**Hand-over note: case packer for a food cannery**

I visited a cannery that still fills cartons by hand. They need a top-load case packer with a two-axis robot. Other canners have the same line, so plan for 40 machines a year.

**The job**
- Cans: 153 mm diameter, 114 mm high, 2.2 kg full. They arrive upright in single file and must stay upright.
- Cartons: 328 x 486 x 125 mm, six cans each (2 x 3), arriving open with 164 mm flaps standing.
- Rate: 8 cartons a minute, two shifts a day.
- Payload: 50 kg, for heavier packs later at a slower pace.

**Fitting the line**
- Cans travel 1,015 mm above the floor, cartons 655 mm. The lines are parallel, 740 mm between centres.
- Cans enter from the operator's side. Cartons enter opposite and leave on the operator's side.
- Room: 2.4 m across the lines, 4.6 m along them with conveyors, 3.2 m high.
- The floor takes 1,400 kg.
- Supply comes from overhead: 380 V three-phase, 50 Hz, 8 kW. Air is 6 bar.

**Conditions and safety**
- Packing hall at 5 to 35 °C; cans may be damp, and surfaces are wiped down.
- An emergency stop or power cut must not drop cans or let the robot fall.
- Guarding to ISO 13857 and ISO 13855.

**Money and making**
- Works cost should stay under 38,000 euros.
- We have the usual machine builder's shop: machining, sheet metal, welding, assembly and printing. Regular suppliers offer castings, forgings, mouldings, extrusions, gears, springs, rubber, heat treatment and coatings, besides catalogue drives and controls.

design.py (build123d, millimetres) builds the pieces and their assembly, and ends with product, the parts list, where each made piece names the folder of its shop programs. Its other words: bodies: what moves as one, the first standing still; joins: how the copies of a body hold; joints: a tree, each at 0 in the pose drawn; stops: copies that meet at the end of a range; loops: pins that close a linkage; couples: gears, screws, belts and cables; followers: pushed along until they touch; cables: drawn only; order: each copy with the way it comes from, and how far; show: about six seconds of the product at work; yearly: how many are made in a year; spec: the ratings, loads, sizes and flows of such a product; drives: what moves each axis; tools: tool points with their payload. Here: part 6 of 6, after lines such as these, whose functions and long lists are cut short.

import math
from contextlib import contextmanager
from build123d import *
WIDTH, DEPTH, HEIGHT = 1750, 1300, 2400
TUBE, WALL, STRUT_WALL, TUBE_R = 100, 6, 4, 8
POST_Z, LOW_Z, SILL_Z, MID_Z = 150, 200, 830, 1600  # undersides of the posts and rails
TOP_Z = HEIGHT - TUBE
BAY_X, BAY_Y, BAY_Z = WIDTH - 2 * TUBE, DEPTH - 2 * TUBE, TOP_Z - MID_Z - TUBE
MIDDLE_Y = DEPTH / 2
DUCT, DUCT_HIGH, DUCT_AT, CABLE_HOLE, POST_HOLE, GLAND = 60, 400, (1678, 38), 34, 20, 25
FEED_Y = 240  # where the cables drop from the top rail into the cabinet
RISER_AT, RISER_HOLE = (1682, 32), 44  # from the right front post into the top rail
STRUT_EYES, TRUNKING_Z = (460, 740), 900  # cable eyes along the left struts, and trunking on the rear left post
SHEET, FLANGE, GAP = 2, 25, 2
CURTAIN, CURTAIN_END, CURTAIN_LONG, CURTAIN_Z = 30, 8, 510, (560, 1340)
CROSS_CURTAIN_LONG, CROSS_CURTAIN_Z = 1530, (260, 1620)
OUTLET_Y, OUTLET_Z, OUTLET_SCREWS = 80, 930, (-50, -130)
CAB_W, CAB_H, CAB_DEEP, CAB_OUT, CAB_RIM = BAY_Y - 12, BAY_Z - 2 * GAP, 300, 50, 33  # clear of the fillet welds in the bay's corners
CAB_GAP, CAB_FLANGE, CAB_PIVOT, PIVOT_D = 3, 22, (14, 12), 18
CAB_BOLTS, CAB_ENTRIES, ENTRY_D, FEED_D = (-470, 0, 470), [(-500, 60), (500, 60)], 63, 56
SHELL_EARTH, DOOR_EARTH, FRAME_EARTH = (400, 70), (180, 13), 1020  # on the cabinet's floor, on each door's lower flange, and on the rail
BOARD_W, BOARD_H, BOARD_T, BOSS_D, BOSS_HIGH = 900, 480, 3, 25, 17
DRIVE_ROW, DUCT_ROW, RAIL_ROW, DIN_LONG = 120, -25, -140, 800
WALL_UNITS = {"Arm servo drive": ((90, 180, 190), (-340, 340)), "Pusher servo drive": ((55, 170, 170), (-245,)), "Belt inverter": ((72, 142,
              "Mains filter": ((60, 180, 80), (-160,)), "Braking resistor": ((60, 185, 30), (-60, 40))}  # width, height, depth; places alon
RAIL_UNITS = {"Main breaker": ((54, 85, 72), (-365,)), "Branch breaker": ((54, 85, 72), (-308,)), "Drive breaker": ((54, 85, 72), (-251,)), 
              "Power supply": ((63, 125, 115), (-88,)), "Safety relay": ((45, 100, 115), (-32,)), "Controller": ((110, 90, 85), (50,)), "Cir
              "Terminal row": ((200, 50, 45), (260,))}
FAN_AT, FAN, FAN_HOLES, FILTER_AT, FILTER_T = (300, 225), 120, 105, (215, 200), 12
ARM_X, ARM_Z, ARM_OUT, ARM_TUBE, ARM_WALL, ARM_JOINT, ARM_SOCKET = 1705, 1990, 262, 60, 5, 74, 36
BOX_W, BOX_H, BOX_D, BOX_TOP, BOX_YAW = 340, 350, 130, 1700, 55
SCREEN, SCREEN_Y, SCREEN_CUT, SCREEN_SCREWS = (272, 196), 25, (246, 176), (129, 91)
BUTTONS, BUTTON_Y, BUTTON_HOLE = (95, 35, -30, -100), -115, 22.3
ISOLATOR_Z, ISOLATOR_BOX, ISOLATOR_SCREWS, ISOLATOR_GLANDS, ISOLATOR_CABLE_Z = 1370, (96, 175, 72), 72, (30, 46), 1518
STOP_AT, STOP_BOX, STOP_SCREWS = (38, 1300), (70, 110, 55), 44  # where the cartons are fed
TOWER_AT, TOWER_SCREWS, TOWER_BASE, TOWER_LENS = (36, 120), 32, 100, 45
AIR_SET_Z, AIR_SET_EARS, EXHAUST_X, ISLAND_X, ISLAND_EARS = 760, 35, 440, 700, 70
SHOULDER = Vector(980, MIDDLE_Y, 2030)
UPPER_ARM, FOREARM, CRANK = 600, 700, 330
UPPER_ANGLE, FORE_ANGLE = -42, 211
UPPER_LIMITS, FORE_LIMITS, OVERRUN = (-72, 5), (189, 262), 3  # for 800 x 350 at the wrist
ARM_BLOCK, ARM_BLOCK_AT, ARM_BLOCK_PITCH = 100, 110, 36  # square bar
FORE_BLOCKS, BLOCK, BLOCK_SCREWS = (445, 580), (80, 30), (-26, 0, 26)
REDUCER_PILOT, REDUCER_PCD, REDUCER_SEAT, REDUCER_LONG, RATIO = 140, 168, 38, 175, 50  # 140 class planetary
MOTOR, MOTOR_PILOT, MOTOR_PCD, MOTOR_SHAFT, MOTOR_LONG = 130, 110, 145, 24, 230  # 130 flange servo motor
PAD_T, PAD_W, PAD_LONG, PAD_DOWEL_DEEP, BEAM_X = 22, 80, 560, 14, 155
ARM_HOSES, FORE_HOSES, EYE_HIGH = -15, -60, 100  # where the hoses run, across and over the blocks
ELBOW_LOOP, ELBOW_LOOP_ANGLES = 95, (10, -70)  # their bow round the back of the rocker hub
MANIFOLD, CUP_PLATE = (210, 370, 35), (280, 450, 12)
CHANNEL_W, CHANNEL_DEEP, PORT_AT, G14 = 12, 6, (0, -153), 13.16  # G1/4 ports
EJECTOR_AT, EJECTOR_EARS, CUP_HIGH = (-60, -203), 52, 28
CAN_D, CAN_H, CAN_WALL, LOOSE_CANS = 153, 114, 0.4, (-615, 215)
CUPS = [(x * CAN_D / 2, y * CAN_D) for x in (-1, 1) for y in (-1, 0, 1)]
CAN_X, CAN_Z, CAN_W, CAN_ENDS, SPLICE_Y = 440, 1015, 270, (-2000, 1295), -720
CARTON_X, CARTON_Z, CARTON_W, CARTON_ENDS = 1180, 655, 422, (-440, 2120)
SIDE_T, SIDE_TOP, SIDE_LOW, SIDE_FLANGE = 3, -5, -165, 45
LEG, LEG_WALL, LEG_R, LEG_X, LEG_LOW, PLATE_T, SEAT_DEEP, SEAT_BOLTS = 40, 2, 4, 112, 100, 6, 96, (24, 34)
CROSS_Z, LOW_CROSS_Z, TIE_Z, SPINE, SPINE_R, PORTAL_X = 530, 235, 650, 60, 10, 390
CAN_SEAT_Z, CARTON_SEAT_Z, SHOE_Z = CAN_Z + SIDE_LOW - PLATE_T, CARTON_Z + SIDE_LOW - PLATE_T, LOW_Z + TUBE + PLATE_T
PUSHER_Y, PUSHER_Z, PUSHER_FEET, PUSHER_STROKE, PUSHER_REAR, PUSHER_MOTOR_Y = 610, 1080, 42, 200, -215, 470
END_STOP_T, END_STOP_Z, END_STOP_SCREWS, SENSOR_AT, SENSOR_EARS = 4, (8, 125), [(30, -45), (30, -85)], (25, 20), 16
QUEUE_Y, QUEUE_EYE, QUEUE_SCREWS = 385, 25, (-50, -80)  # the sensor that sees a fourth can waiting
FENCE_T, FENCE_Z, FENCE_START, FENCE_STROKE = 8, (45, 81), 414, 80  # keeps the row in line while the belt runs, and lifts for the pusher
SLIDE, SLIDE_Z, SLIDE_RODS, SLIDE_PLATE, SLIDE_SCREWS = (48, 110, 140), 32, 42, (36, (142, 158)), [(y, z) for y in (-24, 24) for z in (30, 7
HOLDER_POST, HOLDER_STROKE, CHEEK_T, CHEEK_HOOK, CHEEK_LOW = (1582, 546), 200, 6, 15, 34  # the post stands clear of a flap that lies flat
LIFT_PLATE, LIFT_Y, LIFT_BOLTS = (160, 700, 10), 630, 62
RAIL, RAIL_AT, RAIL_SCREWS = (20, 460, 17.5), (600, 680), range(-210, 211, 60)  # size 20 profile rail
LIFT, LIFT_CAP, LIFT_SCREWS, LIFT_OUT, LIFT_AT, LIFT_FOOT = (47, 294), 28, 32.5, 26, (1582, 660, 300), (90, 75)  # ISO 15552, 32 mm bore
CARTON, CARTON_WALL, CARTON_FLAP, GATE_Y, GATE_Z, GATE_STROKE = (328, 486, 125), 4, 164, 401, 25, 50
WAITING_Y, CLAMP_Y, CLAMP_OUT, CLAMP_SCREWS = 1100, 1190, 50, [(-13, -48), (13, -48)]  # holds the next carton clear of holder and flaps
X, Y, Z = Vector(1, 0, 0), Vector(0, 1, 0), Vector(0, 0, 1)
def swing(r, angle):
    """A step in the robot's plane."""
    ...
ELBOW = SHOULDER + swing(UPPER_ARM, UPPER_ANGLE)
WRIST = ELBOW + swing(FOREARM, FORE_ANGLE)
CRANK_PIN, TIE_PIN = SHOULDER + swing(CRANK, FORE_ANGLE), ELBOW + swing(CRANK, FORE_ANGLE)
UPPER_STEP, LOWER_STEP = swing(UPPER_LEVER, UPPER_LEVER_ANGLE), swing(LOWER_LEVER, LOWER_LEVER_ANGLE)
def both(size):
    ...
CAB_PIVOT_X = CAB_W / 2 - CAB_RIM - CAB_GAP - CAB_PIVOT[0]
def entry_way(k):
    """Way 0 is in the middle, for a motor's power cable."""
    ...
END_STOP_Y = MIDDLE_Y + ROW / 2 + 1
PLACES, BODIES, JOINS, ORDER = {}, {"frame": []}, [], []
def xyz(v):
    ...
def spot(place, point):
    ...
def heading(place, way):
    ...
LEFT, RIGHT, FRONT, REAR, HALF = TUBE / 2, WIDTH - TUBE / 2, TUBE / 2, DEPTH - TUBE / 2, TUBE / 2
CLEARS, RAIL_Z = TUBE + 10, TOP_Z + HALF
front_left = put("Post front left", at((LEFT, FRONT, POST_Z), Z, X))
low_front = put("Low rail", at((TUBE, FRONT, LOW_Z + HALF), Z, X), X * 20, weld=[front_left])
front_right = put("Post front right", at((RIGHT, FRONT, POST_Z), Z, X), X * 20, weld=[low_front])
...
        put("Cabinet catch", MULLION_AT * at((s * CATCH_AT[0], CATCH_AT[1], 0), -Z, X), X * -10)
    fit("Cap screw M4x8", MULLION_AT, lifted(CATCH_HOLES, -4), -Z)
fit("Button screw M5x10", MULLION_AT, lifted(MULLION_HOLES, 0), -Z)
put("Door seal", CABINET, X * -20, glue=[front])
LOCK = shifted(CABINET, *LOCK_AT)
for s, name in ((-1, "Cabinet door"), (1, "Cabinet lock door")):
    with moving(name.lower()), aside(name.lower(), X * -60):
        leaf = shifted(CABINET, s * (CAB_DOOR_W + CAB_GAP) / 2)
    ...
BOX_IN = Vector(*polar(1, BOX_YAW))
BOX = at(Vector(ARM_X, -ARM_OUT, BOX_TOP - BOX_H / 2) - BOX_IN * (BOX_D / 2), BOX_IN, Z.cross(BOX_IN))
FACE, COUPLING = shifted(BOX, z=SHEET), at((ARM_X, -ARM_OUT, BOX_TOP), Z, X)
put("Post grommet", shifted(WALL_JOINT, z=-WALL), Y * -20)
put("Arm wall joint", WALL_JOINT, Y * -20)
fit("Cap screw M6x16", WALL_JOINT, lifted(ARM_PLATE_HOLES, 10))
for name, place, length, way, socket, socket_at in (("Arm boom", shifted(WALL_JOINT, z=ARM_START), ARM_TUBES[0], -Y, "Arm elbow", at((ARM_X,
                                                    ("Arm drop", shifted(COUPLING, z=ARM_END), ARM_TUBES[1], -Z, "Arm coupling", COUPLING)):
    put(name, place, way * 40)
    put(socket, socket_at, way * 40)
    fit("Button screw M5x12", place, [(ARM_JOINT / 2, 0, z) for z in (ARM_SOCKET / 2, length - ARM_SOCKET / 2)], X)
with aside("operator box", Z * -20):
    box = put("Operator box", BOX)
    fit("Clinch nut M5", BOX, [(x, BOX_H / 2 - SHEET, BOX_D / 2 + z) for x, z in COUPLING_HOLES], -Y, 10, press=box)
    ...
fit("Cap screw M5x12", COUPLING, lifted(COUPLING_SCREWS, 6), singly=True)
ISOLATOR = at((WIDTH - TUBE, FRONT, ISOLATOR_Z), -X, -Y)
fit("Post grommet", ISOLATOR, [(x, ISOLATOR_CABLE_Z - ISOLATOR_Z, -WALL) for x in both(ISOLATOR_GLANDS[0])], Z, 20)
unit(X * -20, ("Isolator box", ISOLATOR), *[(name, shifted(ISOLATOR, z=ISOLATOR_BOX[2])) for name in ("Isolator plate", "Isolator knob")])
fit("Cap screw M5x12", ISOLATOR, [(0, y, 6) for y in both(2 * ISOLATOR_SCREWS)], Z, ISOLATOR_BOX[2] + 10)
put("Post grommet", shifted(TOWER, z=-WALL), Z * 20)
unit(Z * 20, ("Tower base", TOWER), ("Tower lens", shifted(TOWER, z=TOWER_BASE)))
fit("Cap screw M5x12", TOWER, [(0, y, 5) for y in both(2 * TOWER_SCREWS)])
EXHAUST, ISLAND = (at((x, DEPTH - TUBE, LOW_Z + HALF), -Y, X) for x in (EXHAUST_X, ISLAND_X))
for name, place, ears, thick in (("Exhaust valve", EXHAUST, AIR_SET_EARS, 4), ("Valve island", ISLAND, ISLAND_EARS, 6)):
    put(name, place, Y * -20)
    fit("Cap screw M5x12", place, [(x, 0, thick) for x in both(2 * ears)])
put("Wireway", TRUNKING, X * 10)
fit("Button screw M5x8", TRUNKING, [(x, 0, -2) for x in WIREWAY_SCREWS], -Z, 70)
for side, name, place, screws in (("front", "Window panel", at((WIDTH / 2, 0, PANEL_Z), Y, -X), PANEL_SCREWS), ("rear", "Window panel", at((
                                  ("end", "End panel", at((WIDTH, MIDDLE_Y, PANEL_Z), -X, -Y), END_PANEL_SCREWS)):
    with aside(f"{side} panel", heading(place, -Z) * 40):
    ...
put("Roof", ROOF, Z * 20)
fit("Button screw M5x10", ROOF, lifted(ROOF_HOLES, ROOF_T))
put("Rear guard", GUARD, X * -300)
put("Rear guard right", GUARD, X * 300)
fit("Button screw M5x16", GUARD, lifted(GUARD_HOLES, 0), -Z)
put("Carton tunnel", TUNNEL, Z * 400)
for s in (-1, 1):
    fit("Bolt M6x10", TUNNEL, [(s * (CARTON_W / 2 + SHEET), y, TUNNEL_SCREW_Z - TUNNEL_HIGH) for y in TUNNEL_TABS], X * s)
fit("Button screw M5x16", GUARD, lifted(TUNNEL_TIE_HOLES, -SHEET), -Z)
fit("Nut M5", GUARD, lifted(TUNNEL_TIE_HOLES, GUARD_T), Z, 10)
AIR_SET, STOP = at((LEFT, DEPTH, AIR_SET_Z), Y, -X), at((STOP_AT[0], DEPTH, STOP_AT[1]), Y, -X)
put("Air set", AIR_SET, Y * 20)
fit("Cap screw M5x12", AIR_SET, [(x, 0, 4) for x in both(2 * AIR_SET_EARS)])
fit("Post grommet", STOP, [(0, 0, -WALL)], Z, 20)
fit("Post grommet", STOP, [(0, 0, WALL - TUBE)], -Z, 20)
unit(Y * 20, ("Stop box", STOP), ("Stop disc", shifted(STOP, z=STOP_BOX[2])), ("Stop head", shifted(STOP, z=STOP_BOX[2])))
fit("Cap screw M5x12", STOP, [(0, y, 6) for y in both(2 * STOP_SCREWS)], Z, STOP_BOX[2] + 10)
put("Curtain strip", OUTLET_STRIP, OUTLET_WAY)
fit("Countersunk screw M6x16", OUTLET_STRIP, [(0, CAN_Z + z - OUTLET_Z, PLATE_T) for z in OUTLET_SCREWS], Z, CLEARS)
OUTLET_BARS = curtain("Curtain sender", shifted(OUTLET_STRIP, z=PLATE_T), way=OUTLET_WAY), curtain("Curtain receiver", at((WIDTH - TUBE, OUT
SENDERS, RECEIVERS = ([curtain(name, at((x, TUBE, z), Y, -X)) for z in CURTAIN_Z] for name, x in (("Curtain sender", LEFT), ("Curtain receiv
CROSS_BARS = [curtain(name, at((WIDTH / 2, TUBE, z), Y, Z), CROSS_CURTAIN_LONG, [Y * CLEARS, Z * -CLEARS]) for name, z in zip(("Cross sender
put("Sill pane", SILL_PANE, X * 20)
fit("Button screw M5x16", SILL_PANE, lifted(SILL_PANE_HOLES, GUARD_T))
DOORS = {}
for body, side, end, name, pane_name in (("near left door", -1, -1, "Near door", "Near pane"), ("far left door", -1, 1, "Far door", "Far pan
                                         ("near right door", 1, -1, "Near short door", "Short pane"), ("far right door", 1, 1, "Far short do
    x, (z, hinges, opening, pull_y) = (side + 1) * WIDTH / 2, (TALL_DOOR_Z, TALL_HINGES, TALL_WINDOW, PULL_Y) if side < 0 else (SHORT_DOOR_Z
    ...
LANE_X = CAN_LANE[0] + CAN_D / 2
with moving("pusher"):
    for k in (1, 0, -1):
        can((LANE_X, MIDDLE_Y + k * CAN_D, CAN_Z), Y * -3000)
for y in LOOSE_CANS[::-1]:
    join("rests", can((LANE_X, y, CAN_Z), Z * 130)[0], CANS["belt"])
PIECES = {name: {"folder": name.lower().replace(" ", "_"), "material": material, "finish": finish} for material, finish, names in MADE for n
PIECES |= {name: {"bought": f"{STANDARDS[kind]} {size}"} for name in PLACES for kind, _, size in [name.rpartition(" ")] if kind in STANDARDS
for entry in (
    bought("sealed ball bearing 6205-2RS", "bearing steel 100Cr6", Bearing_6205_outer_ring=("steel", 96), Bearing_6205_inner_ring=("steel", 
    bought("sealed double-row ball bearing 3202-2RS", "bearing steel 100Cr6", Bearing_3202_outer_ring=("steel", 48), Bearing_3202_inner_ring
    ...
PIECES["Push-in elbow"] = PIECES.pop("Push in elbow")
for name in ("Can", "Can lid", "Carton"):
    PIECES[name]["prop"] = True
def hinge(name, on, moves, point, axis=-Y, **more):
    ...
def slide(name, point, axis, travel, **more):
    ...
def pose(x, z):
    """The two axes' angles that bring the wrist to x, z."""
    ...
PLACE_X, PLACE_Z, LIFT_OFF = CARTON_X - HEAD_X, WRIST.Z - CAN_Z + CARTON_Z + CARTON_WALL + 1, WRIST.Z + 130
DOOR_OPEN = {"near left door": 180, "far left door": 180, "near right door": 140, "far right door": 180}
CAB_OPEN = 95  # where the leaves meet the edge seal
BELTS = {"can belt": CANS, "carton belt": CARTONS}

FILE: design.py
# The two arm ranges are coupled: the controller keeps the elbow between 55 and 135 degrees, and the head clear of table, guides and holder
# It lowers the head only while the holder is down, and runs at 300 degrees a second with up to 20 kg, and at 180 with 50 kg
JOINTS = [
    hinge("shoulder", "frame", "upper arm", SHOULDER, range=[a - UPPER_ANGLE for a in UPPER_LIMITS], after={"crank": 32}),
    hinge("crank", "frame", "crank", SHOULDER, range=[a - FORE_ANGLE for a in FORE_LIMITS]),
    hinge("shoulder rotor", "frame", "upper arm rotor", SHOULDER),
    hinge("crank rotor", "frame", "crank rotor", SHOULDER),
    hinge("elbow", "upper arm", "forearm", ELBOW),
    hinge("crank pin", "crank", "tie rod", CRANK_PIN),
    hinge("rocker", "forearm", "rocker", ELBOW),
    hinge("wrist", "forearm", "platform", WRIST),
    hinge("upper rod pin", "frame", "upper level rod", SHOULDER + UPPER_STEP),
    hinge("lower rod pin", "rocker", "lower level rod", ELBOW + LOWER_STEP),
    slide("pusher", PUSHER.position, X, [0, PUSHER_STROKE], after={**pose(WRIST.X, LIFT_OFF), "fence": FENCE_STROKE}),
    slide("fence", FENCE_BASE.position, Z, [0, FENCE_STROKE]),
    slide("holder", spot(LIFT_RAIL, (0, 0, RAIL[2] / 2)), -Z, [0, HOLDER_STROKE]),
    slide("gate", GATE.position, -X, [0, GATE_STROKE]),
    slide("clamp", CLAMP.position, -X, [0, GATE_STROKE]),
    *[hinge(name, "frame", name, (STATION * crease).position, heading(crease, Y), range=[0, 60], flexes=BODIES[name][0]) for name, crease in CREASES.items()],
    *[hinge(name if y == c["driven"] else f"{name} idler", "frame", c["bodies"][y], axle.position, -X) for name, c in BELTS.items() for y, axle in c["axles"].items()],
    *[hinge(name, "frame", name, d["at"], d["axis"], range=[0, DOOR_OPEN[name]], holds_by=d["shut"]) for name, d in DOORS.items()],
    hinge("cabinet door", "frame", "cabinet door", spot(CABINET, (-CAB_PIVOT_X, 0, CAB_PIVOT[1])), Z, range=[0, CAB_OPEN], after={"cabinet lock door": CAB_OPEN}),
    hinge("cabinet lock door", "frame", "cabinet lock door", spot(CABINET, (CAB_PIVOT_X, 0, CAB_PIVOT[1])), -Z, range=[0, CAB_OPEN]),
    hinge("lock", "cabinet lock door", "lock", LOCK.position, X, holds_by=["Lock plate-1", "Lock handle-1"]),
]

LOOPS = [{"between": list(pair), "at": xyz(point), "axis": xyz(Y)} for pair, point in (
    (("tie rod", "forearm"), TIE_PIN), (("upper level rod", "rocker"), ELBOW + UPPER_STEP), (("lower level rod", "platform"), WRIST + LOWER_STEP))]
COUPLES = [{"follows": f"{name} rotor", "drive": name, "ratio": RATIO, "between": d["between"], "unit": True} for name, d in (("shoulder", ARM_DRIVE), ("crank", CRANK_DRIVE))]
COUPLES += [{"follows": f"{name} idler", "drive": name, "between": sorted(c["wheels"].values(), key=lambda w: w == c["wheels"][c["driven"]]), "belt": c["belt"]} for name, c in BELTS.items()]
# Arm: 14.3 N m x 50 x 0.92; the reducer limits the peak.  Pusher: 2.4 N m on a 10 mm lead, set down to 400 N so that a jam crushes no can
# Holder, fence, gate and clamp: 6 bar on the rod side.  Belts: 2.5 N m x 20 x 0.75, and half as much again from the inverter
DRIVES = [
    *[{"joint": name, "by": d["by"], "rated": 650, "peak": 1500, "speed": 300, "brake": True} for name, d in (("shoulder", ARM_DRIVE), ("crank", CRANK_DRIVE))],
    {"joint": "pusher", "by": PUSHER_PARTS[:2], "rated": 1300, "peak": 3000, "speed": 500, "brake": False},
    *[{"joint": name, "by": parts, "rated": newtons, "peak": newtons, "speed": 300, "brake": False}
      for name, parts, newtons in (("holder", LIFT_PARTS, 410), ("fence", FENCE_PARTS, 360), ("gate", GATE_PARTS, 240), ("clamp", CLAMP_PARTS, 240))],
    *[{"joint": name, "by": c["by"], "rated": 36, "peak": 55, "speed": 420, "brake": False} for name, c in BELTS.items()],
]
STOPS = [{"joint": name, "at": 0, "between": d["shut"]} for name, d in DOORS.items()]
STOPS += [{"joint": name, "at": 180, "between": d["open"]} for name, d in DOORS.items() if DOOR_OPEN[name] == 180]
STOPS += [{"joint": "pusher", "at": end, "between": PUSHER_PARTS[:2]} for end in (0, PUSHER_STROKE)]
FOLLOWERS = [{"joint": name, "between": [*BODIES[name], spreader], "toward": -1} for name, spreader in zip(FLAPS, (
    "Side flap guide-1", "Side flap guide-2", "End flap guide-1", "End flap guide-2"))]
SHOW = [  # the can belt stands while the fence is up, so that the queue does not press on the row
    {"move": {**pose(WRIST.X, LIFT_OFF), "carton belt": -360, "can belt": 360}, "seconds": 1},
    {"move": {**pose(1150, LIFT_OFF - 40), "holder": HOLDER_STROKE, "fence": FENCE_STROKE}, "seconds": 1.3},
    {"move": {**pose(PLACE_X, WRIST.Z), "pusher": 90}, "seconds": 0.9},
    {"move": {**pose(PLACE_X, PLACE_Z + 200), "pusher": round(HEAD.position.X - CAN_D / 2 - LANE_X)}, "seconds": 0.8},
    {"move": pose(PLACE_X, PLACE_Z + 130), "seconds": 0.5},
    {"move": pose(PLACE_X, PLACE_Z + 60), "seconds": 0.5},
    {"move": pose(PLACE_X, PLACE_Z), "seconds": 0.8},
]


# They lie in the top rails and the trunking, or are tied along rails, legs and conveyor sides; the ties are left off

def route(d, corners, finish="black rubber", radius=None):
    """A cable through corners, which are rounded; a corner is a point of the frame, or (body, point)."""
    bodies, points = zip(*[(c[0], Vector(c[1])) if isinstance(c, tuple) and isinstance(c[0], str) else ("frame", Vector(c)) for c in corners])
    through = []
    for k, (a, b) in enumerate(zip(points, points[1:])):
        way, inner = (b - a).normalized(), (k > 0) + (k < len(points) - 2)
        back = min(radius or 4 * d, (b - a).length / max(inner, 1) - 0.5)
        through += [[bodies[k], xyz(a + way * back * (k > 0)), xyz(way)], [bodies[k + 1], xyz(b - way * back * (k < len(points) - 2)), xyz(way)]]
    return {"d": d, "finish": finish, "through": through}


def inside(x, y, z):
    return spot(CABINET, (x, y, z))


def to_wireway(name, k=0, z=240):
    """From a unit in the cabinet into the wiring duct, through the nearest slot."""
    ((_, high, deep), places), row, way = (WALL_UNITS[name], DRIVE_ROW, -1) if name in WALL_UNITS else (RAIL_UNITS[name], RAIL_ROW, 1)
    x, z = 40 * round(places[k] / 40), z if deep > 60 else 258
    return [inside(x, row + way * high / 2, z), inside(x, DUCT_ROW, z)]


def joined(out, back):
    """Two ways into the duct, joined; units that face each other are wired straight across."""
    return [out[0], back[0]] if (out[1] - back[1]).length < 20 else out + back[::-1]


def from_unit(name, k, side, way):
    """From a unit's terminals out through one way of the entry plate at that end of the back wall."""
    ((_, high, deep), places), row = (WALL_UNITS[name], DRIVE_ROW) if name in WALL_UNITS else (RAIL_UNITS[name], RAIL_ROW)
    dx, dy = entry_way(way)
    x, y, front = side * CAB_ENTRIES[1][0] + dx, CAB_ENTRIES[1][1] + dy, 38 + 2 * way
    start, face = (places[k] + 3 * way - 18, row - high / 2 + 18 if name in WALL_UNITS else row), BOARD_FACE - deep - 10 * (name in WALL_UNITS)
    return [inside(*start, face), inside(*start, front), inside(x, y, front), inside(x, y, CAB_DEEP + 60 + 7 * way)]


def down_to(lead, *corners):
    """From behind the cabinet straight down to the middle rails, and on."""
    return lead + [(lead[-1].X, lead[-1].Y, corners[0][2]), *corners]


def through_eyes(end, across, up):
    """Up the front or the rear left strut."""
    return [spot(EYES[end][0], (-60, up * end, across)), spot(EYES[end][1], (60, up * end, across))]


def to_motor(lead, eyes, motor, plug):
    top = spot(motor, plug)
    return lead + eyes + [(top.X, top.Y, eyes[-1].Z), top]


def along_arm(beside):
    """Through the guide eyes on beam, upper arm and forearm, with a loop at the shoulder and one round the elbow, whose swing hardly changes its length."""
    def on(body, pivot, angle, s, up, across):
        return body, pivot + swing(s, angle) + swing(up, angle + 90) + Y * (across + beside)

    arm_eye, fore_eye, y = EYE_HIGH + ARM_BLOCK / 2, EYE_HIGH + BLOCK[1] / 2, MIDDLE_Y + ARM_HOSES + beside
    return [*[(SHOULDER.X - BEAM_X + x, y, TOP_Z - PAD_T - EYE_HIGH) for x in (-130, 110)],
            *[on("upper arm", SHOULDER, UPPER_ANGLE, s, arm_eye, ARM_HOSES) for s in (50, 290)],
            *[on("rocker", ELBOW, angle, ELBOW_LOOP, 0, ARM_HOSES) for angle in ELBOW_LOOP_ANGLES],
            *[on("forearm", ELBOW, FORE_ANGLE, s, -fore_eye, FORE_HOSES) for s in (250, FOREARM - 30)]]


BOARD_FACE, HOSE, BLUE_HOSE = CAB_DEEP - SHEET - BOSS_HIGH - BOARD_T, "#b3202a plastic", "#2f6db5 plastic"
FEED = [(LEFT + dx, FEED_Y + dy) for dx, dy in ((0, -8), (-10, 12), (12, 12), (-15, -4))]
MAINS_UP, *PANEL_UP = [(RISER_AT[0] + dx, RISER_AT[1] + dy) for dx, dy in ((5, -9), (12, 6), (-11, -9))]


def through_rails(k, x, y, z):
    """From the right front post or the duct, inside the top rails to the cabinet."""
    return [(x, y, z), (FEED[k][0], y, z), (*FEED[k], z), (*FEED[k], TOP_Z - 330 - 20 * k)]


def to_isolator(x, y, s):
    """Down the right front post, out through a grommet, and into the isolator's gland on that side."""
    gland = spot(ISOLATOR, (s * ISOLATOR_GLANDS[0] / 2, ISOLATOR_BOX[1] / 2 + 14, ISOLATOR_GLANDS[1]))
    return [(x, y, TOP_Z - 120), (RIGHT, gland.Y, ISOLATOR_CABLE_Z + 200), (RIGHT, gland.Y, ISOLATOR_CABLE_Z), (gland.X, gland.Y, ISOLATOR_CABLE_Z), gland]


def to_rail_unit(name, z=205):
    (_, high, _), (x,) = RAIL_UNITS[name]
    return [inside(x, RAIL_ROW + high / 2 + 40, 150), inside(x, RAIL_ROW + high / 2, z + 25)]


def earth_wire(body, x):
    """From the earth terminals along the cabinet's floor to a stud."""
    end, low = EARTHS[body], 40 - CAB_INSIDE
    return route(5, [inside(x, RAIL_ROW - 25, 250), inside(x, low + 30, 250), inside(x, low, 60), (body, spot(end, (50, 0, 40)) + X * 20), (body, spot(end, (25, 0, 4))), (body, end.position)], EARTH, 16)


def across_the_cell(lead, end, z, *corners):
    """Along the front or the rear middle rail to the right side."""
    y = MIDDLE_Y + end * (BAY_Y / 2 - 5)
    return down_to(lead, (lead[-1].X + 80, y, z), (WIDTH - TUBE - 5, y, z), *corners)


def to_door_switch(door, side, end, way):
    lead, switch = from_unit("Safety relay", 0, end, way), door["switch"]
    x, y = spot(switch, (0, 63, 0)).X, switch.position.Y + end * 90
    last = [(x, y, MID_Z + 60), (x, y, MID_Z - 25), spot(switch, (0, 63, -25)), spot(switch, (0, 12, -25))]
    return across_the_cell(lead, end, MID_Z + 60, *last) if side > 0 else down_to(lead, (x, MIDDLE_Y + end * 400, MID_Z + 60), *last)


def down_the_trunking(lead, k, z):
    """From behind the cabinet down the rear left post, in lane k."""
    x, y = TUBE + 10 + 11 * k, REAR + 5
    return down_to(lead, (x + 60, DEPTH - TUBE - 20 - 10 * k, MID_Z + 30), (x, DEPTH - TUBE - 20, MID_Z - 60), (x, y, MID_Z - 200), (x, y, z))


def along_low_rail(lead, k, x):
    """Down the trunking, and along the top of the rear low rail to x."""
    y, z = DEPTH - TUBE + 12, LOW_Z + TUBE + 6 + 10 * k
    return down_the_trunking(lead, k, z) + [(TUBE + 130, y, z), (x, y, z)]


def from_island(port, k):
    """port: along the island, and out from the rail. It rises to lane k, above the low rail's top."""
    start = spot(ISLAND, (port[0], 38, port[1]))
    return [start, start + Z * (30 + 7 * k)]


def up_the_can_leg(lead, k, y):
    """Up the rear right leg of the can stand, and forward along the conveyor's lower edge to y."""
    x, z = CAN_X + CAN_W / 2 + 8 + 7 * (k % 3), CAN_Z + SIDE_LOW - 7 * (k // 3)
    return lead + [(x, REAR - 30 + 7 * (k // 3), lead[-1].Z), (x, REAR - 30 + 7 * (k // 3), z), (x, y, z)]


def up_the_portal(lead, k, y):
    """Up the rear portal's left leg, along its beam, and forward along the carton conveyor's lower edge to y."""
    x, lane, high = CARTON_X - PORTAL_X - 14 + 7 * (k % 4), REAR - LEG / 2 - 5 - 7 * (k // 4), CARTON_SEAT_Z - 10 - 7 * (k % 4)
    side = CARTON_X - CARTON_W / 2 - 6 - 7 * (k // 4)
    return lead + [(x, lane, lead[-1].Z), (x, lane, high), (side, lane, high), (side, y, high)]


def to_cylinder(lead, place, along, r):
    """To a port or reed switch on the underside of the gate's or the clamp's cylinder."""
    port = spot(place, (0, -r, along))
    return lead + [(port.X, port.Y, lead[-1][2] + 60), port]


def to_the_lift(lead, k, *corners):
    """Along the rear and the right low rail."""
    x, y, z = WIDTH - TUBE - 6, DEPTH - TUBE - 5, LOW_Z + TUBE - 25 - 7 * k
    return lead + [(ISLAND_X + 110, lead[-1].Y, lead[-1].Z), (ISLAND_X + 220, y, z), (x, y, z), (x, LIFT_Y + 160, z), *corners]


def from_air_set(up):
    """From one of its outlets through the notch in the rear guard."""
    return [spot(AIR_SET, (-26.5, up, 34)), (TUBE + 12, DEPTH + 34, AIR_SET_Z + up), (TUBE + 12, DEPTH - 16, AIR_SET_Z + up)]


def ends_of(bar, length=CURTAIN_LONG):
    """Out of a curtain's bar, near each end."""
    return [[spot(bar, (0, y, CURTAIN)), spot(bar, (0, y, CURTAIN + 20))] for y in both(length - 60)]


# Supply rails
#   380 V three-phase, 25 A: mains cable > lockable isolator > main breaker > mains filter > two contactors in series > the two arm servo drives
#   380 V, 10 A: second contactor > drive breaker > pusher servo drive and two inverters
#   380 V, 6 A: branch breaker > 24 V 10 A power supply > circuit protector
#   24 V, 4 A each: controller, touch panel, sensors, tower and fan; safety relay, curtains, door locks and contactor coils; valves; drive logic and the two 1 A brakes
#   earth: terminal row > mounting plate; a wire of its own to cabinet shell, each cabinet door and frame; a core in each motor cable
#   air, 6 bar: air set > safety exhaust valve > valve island > holder, fence, gate and clamp cylinder;  air set > ejector on the head, which no stop cuts off
# Drivers and inputs
#   shoulder and crank motor (12 A rated, 36 A peak): one arm servo drive and braking resistor each; 13 mm power cable with brake pair; 7 mm encoder cable
#   pusher motor: pusher servo drive, 9 mm power cable, 7 mm encoder cable.  Belt gear motors: one inverter and one 9 mm cable each
#   both stop buttons, four door switches and the light curtains: safety relay, which stops the drives, then opens their STO inputs and the contactors,
#   so that the brakes close; it also drops the exhaust valve, which vents all four cylinders. The ejector sucks on without current, and keeps the cans
#   a delayed output of the safety relay frees the door locks, once the STO inputs are open and the longest stop is over
#   row, queue and both carton sensors and the reed switches: inputs of the valve island, whose bus cable goes to the controller
#   vacuum switch and panel buttons: controller inputs.  Ejector valves and tower: controller outputs
EARTH, BUTTON_BACKS = "#8fae2a plastic", [spot(FACE, (x, BUTTON_Y, 52)) for x in BUTTONS]
CABLES = [
    route(14, [(*DUCT_AT, HEIGHT + DUCT_HIGH + 90), *to_isolator(*DUCT_AT, -1)], radius=42),
    route(14, [*to_isolator(*MAINS_UP, 1)[::-1], *through_rails(0, *MAINS_UP, RAIL_Z + 12), *to_rail_unit("Main breaker")], radius=42),
    *[route(d, [*start, (ARM_X + dx, -ARM_OUT, BOX_TOP - 30), (ARM_X + dx, -ARM_OUT, ARM_Z), (ARM_X + dx, 50, ARM_Z), (*up, TOP_Z - 120), *rail, *to_rail_unit(name, 195)], radius=28)
      for d, dx, up, rail, name, start in (
        (8, 3, PANEL_UP[0], [(*PANEL_UP[0], RAIL_Z - 8), *through_rails(1, DUCT_AT[0], 62, RAIL_Z - 8)], "Controller", [spot(FACE, (0, SCREEN_Y + 40, 34)), spot(BOX, (0, SCREEN_Y + 40, BOX_D / 2))]),
        (6, -4, PANEL_UP[1], through_rails(3, *PANEL_UP[1], RAIL_Z - 14), "Safety relay", [BUTTON_BACKS[0], BUTTON_BACKS[0] + BOX_IN * 45, spot(FACE, (BUTTONS[0], 90, 97))]))],
    *[route(5, [a, a + BOX_IN * 25, b + BOX_IN * 25, b], radius=15) for a, b in zip(BUTTON_BACKS, BUTTON_BACKS[1:])],
    route(6, down_to(from_unit("Safety relay", 0, 1, 9), (TUBE + 8, DEPTH - TUBE - 35, MID_Z + 15), (TUBE + 8, DEPTH - TUBE - 35, STOP_AT[1]), spot(STOP, (0, 0, -TUBE - 35)), spot(STOP, (0, 0, 3)))),
    route(6, [(*TOWER_AT, HEIGHT + 40), (*TOWER_AT, RAIL_Z - 30), (FEED[2][0] + 10, TOWER_AT[1] + 60, RAIL_Z - 22), (*FEED[2], RAIL_Z - 22), (*FEED[2], TOP_Z - 390), *to_rail_unit("Controller", 215)]),
    *[route(6, joined(to_wireway(a, i, z), to_wireway(b, k, z)), "#55585c plastic", 18) for a, i, b, k, z in (
        ("Main breaker", 0, "Mains filter", 0, 226), ("Mains filter", 0, "Contactor", 0, 234), ("Contactor", 0, "Contactor", 1, 242), ("Main breaker", 0, "Branch breaker", 0, 250),
        ("Contactor", 1, "Arm servo drive", 0, 226), ("Contactor", 1, "Arm servo drive", 1, 250), ("Contactor", 1, "Drive breaker", 0, 234), ("Drive breaker", 0, "Pusher servo drive", 0, 226),
        ("Pusher servo drive", 0, "Belt inverter", 0, 242), ("Belt inverter", 0, "Belt inverter", 1, 226), ("Branch breaker", 0, "Power supply", 0, 234), ("Power supply", 0, "Circuit protector", 0, 226),
        ("Circuit protector", 0, "Safety relay", 0, 234), ("Circuit protector", 0, "Controller", 0, 242), ("Circuit protector", 0, "Terminal row", 0, 250), ("Main breaker", 0, "Terminal row", 0, 242),
        ("Safety relay", 0, "Contactor", 0, 226), ("Safety relay", 0, "Contactor", 1, 250), ("Safety relay", 0, "Arm servo drive", 0, 242), ("Safety relay", 0, "Arm servo drive", 1, 226),
        ("Safety relay", 0, "Belt inverter", 0, 234), ("Controller", 0, "Arm servo drive", 1, 234), ("Controller", 0, "Belt inverter", 1, 250), ("Arm servo drive", 1, "Arm servo drive", 0, 250),
        ("Arm servo drive", 0, "Pusher servo drive", 0, 234), ("Braking resistor", 0, "Arm servo drive", 0, 256), ("Braking resistor", 1, "Arm servo drive", 1, 256))],
    route(4, [inside(FAN_AT[0], RAIL_ROW - 25, 258), inside(FAN_AT[0], 25 - CAB_INSIDE, 258)]),
    *[earth_wire(body, x) for body, x in (("cabinet door", 175), ("cabinet lock door", 190), ("frame", 205))],
    route(5, down_to(from_unit("Terminal row", 0, 1, 8), (125, FRAME_EARTH + 90, MID_Z + HALF), spot(FRAME_TERMINAL, (50, 0, 4)), spot(FRAME_TERMINAL, (25, 0, 3.5))), EARTH),
    *[route(d, to_motor(from_unit("Arm servo drive", k, end, way), through_eyes(end, *lane), drive["motor"], plug)) for k, end, drive in ((0, -1, ARM_DRIVE), (1, 1, CRANK_DRIVE))
      for d, way, lane, plug in ((13, 0, (0, 6), (0, MOTOR / 2 + 42, 125)), (7, 2, (-5, -6), (0, 95, 213)))],

    *[route(d, down_to(from_unit("Pusher servo drive", 0, -1, way), (x, 140, MID_Z + 45), (x, 140, plug.position.Z), (x, 395, plug.position.Z), spot(plug, (10, 0, 35))))
      for d, way, x, plug in ((9, 4, 116, PUSHER_PLUGS[0]), (7, 5, 130, PUSHER_PLUGS[1]))],
    route(9, [*down_the_trunking(from_unit("Belt inverter", 1, 1, 4), 3, TRUNKING_Z - 80), spot(CANS["gear"], (-137, 10, -60))], radius=27),
    route(9, [*along_low_rail(from_unit("Belt inverter", 0, 1, 6), 0, CARTON_X + PORTAL_X), *[(x, y, CARTON_SEAT_Z + 16) for x, y in (
        (CARTON_X + PORTAL_X, REAR - 38), (CARTON_X + CARTON_W / 2 + 6, REAR - 38), (CARTON_X + CARTON_W / 2 + 6, -100))], spot(CARTONS["gear"], (-147, 150, -78)), spot(CARTONS["gear"], (-147, 90, -78))]),
    route(8, [*along_low_rail(from_unit("Controller", 0, 1, 7), 1, ISLAND_X - 120), spot(ISLAND, (-120, 30, 18)), spot(ISLAND, (-55, 30, 18))], "#55585c plastic"),
    route(6, [*along_low_rail(from_unit("Safety relay", 0, 1, 10), 2, EXHAUST_X - 60), spot(EXHAUST, (-13, 95, 29)), spot(EXHAUST, (-13, 62, 29))]),
    route(5, [*up_the_can_leg(along_low_rail(from_unit("Safety relay", 0, 1, 11), 4, CAN_X + CAN_W / 2 - 40)[:-1] + [Vector(CAN_X + 100, DEPTH - TUBE + 12, LOW_Z + TUBE + 46)], 5, 170),
              spot(OUTLET_BARS[0], (CURTAIN / 2 + 30, -87, 8)), spot(OUTLET_BARS[0], (CURTAIN / 2, -87, 8))]),
    route(5, [*up_the_can_leg(from_island((-48, 18), 0), 0, ROW_SENSOR.position.Y + 130), (CAN_X + CAN_W / 2 + 8, ROW_SENSOR.position.Y + 130, CAN_Z + SENSOR_AT[1]),
              spot(ROW_SENSOR, (0, 0, 130)), spot(ROW_SENSOR, (0, 0, 32))]),
    route(5, [*up_the_can_leg(from_island((-36, 18), 1), 4, QUEUE_Y), spot(QUEUE_SENSOR, (-120, 0, 60)), spot(QUEUE_SENSOR, (0, 0, 60)), spot(QUEUE_SENSOR, (0, 0, 32))]),
    *[route(d, [*up_the_can_leg(from_island(port, 2 + k), k + 1, END_STOP_Y + 100), (CAN_X + CAN_W / 2 + 8 + 7 * ((k + 1) % 3), END_STOP_Y + 100, CAN_Z + SLIDE_Z + z),
                spot(FENCE_BASE, (72, 0, z)), spot(FENCE_BASE, (SLIDE[0] / 2, 0, z))], finish)
      for k, (d, port, z, finish) in enumerate(((6, (-39, 38), 25, BLUE_HOSE), (6, (-39, 54), 115, BLUE_HOSE), (4, (-24, 18), 70, "black rubber")))],
    *[route(d, to_cylinder(up_the_portal(from_island(port, k), k, y), place, along, r), finish) for k, (d, port, y, place, along, r, finish) in enumerate((
        (6, (13, 38), GATE_Y, GATE, -115, 15, BLUE_HOSE), (6, (13, 54), GATE_Y, GATE, -10, 15, BLUE_HOSE), (4, (24, 18), GATE_Y, GATE, -60, 13.3, "black rubber")))],
    *[route(5, [*up_the_portal(from_island((x, 18), k), k, sensor.position.Y), sensor.position + Vector(-60, 0, -120), spot(sensor, (0, 0, 60)), spot(sensor, (0, 0, 32))])
      for k, x, sensor in ((3, 12, CARTON_SENSOR), (4, 0, CLAMP_SENSOR))],
    *[route(d, [*from_island(port, 5 + k), (CARTON_X - PORTAL_X - 30, CLAMP_Y + 5 - 7 * k, LOW_Z + TUBE + 110), spot(CLAMP, (0, -120, along)), spot(CLAMP, (0, -r, along))], finish)
      for k, (d, port, along, r, finish) in enumerate(((6, (-13, 38), -115, 15, BLUE_HOSE), (6, (-13, 54), -10, 15, BLUE_HOSE), (4, (-12, 18), -60, 13.3, "black rubber")))],
    *[route(d, to_the_lift(from_island(port, 0), k, spot(LIFT_BASE, (x, 110, 14)), *[spot(LIFT_BASE, p) for p in ends]), finish) for k, (d, port, x, ends, finish) in enumerate((
        (6, (39, 38), 0, [(0, LIFT[0] / 2 + 30, 14)], BLUE_HOSE),
        (6, (39, 54), 14, [(14, 60, 60), (14, 60, LIFT[1] - 14), (14, LIFT[0] / 2, LIFT[1] - 14)], BLUE_HOSE),
        (4, (48, 18), -14, [(-14, 60, 60), (-14, 60, 150), (-14, LIFT[0] / 2 - 1.5, 150)], "black rubber")))],
    *[route(5, to_door_switch(door, *how)) for how, door in zip(((-1, -1, 1), (-1, 1, 1), (1, -1, 3), (1, 1, 3)), DOORS.values())],
    route(5, down_to(from_unit("Safety relay", 0, -1, 9), (145, 165, MID_Z + 70), (145, 165, MID_Z - 35), *ends_of(SENDERS[1])[1][::-1])),
    route(5, [*ends_of(SENDERS[1])[0], *ends_of(SENDERS[0])[1][::-1]]),
    route(5, [*ends_of(SENDERS[0])[0], (TUBE + 40, 150, LOW_Z + TUBE + 35), *ends_of(CROSS_BARS[0], CROSS_CURTAIN_LONG)[0][::-1]]),
    route(5, down_to(from_unit("Safety relay", 0, -1, 10), (240, 165, CROSS_CURTAIN_Z[1]), *ends_of(CROSS_BARS[1], CROSS_CURTAIN_LONG)[0][::-1])),
    route(5, [*ends_of(CROSS_BARS[1], CROSS_CURTAIN_LONG)[1], (WIDTH - TUBE - 10, 150, MID_Z - 35), *ends_of(RECEIVERS[1])[1][::-1]]),
    route(5, [*ends_of(RECEIVERS[1])[0], *[(WIDTH - TUBE - 5, 150, z) for z in (SILL_Z + TUBE + 40, SILL_Z - 45)], *ends_of(RECEIVERS[0])[1][::-1]]),
    route(5, across_the_cell(from_unit("Safety relay", 0, -1, 11), -1, MID_Z + 80, (WIDTH - TUBE - 5, 175, MID_Z + 40), (WIDTH - TUBE - 5, 175, OUTLET_Z + 100), spot(OUTLET_BARS[1], (-CURTAIN / 2, 100, 5)))),
    route(6, from_unit("Controller", 0, -1, 8) + through_eyes(-1, 5, -6) + along_arm(6) + [("platform", spot(EJECTOR, (-70, 30, 110))), ("platform", spot(EJECTOR, (-24, 0, 42)))], "#8b8e90 plastic", 50),
    route(8, [*from_air_set(12), (TUBE + 12, DEPTH - 16, MID_Z - 160), (TUBE + 190, DEPTH - TUBE - 10, MID_Z - 20), (TUBE + 190, DEPTH - TUBE - 10, MID_Z + 260), *through_eyes(1, 5, -6), *along_arm(-5),
              ("platform", spot(EJECTOR, (70, 40, 150))), ("platform", spot(EJECTOR_PORTS[1], (0, 0, 70))), ("platform", spot(EJECTOR_PORTS[1], (0, 0, 8)))], HOSE, 40),
    route(8, [("platform", p) for p in (spot(EJECTOR_PORTS[0], (0, 0, 8)), spot(EJECTOR_PORTS[0], (0, 0, 47)), spot(MANIFOLD_AT, (-10, PORT_AT[1] - 62, MANIFOLD[2] + 22)),
                                        spot(MANIFOLD_AT, (0, PORT_AT[1] - 12, MANIFOLD[2] + 18)))], HOSE, 24),
    route(10, [(300, DEPTH + 300, 5), (LEFT, DEPTH + 34, 400), (LEFT, DEPTH + 34, AIR_SET_Z - 240), (-5, DEPTH + 34, AIR_SET_Z - 130), (-5, DEPTH + 34, AIR_SET_Z), spot(AIR_SET, (26.5, 0, 34))], BLUE_HOSE),
    route(10, [*from_air_set(-12), (TUBE + 12, DEPTH - 16, LOW_Z + TUBE + 100), (TUBE + 80, DEPTH - TUBE - 27, LOW_Z + TUBE + 100), spot(EXHAUST, (-200, 0, 27)), spot(EXHAUST, (-26.5, 0, 27))], BLUE_HOSE, 30),
    route(10, [spot(EXHAUST, (26.5, 0, 18)), spot(ISLAND, (-55, 0, 18))], BLUE_HOSE),
]

product = {
    "name": "Two-axis robot case packer", "yearly": 40,
    "pieces": PIECES, "bodies": BODIES, "joins": JOINS, "joints": JOINTS, "stops": STOPS, "loops": LOOPS, "couples": COUPLES, "followers": FOLLOWERS, "drives": DRIVES,
    "tools": [{"on": "Cup plate-1", "at": xyz(spot(HEAD, (0, 0, -CUP_HIGH))), "payload_kg": 50}],
    "cables": CABLES, "order": ORDER, "show": SHOW,
    "spec": {"grams": 1200000,
             "volts": 380, "watts": 8000,
             # the head is under a vacuum of 0.7 bar, not a pressure
             "flows": [{"of": "air", "bar": 0.7, "in": xyz(spot(HEAD, (*CUPS[-1], -12))), "out": xyz(spot(MANIFOLD_AT, (0, PORT_AT[1] - 6, MANIFOLD[2] + 18))), "bore": 5}]},
}
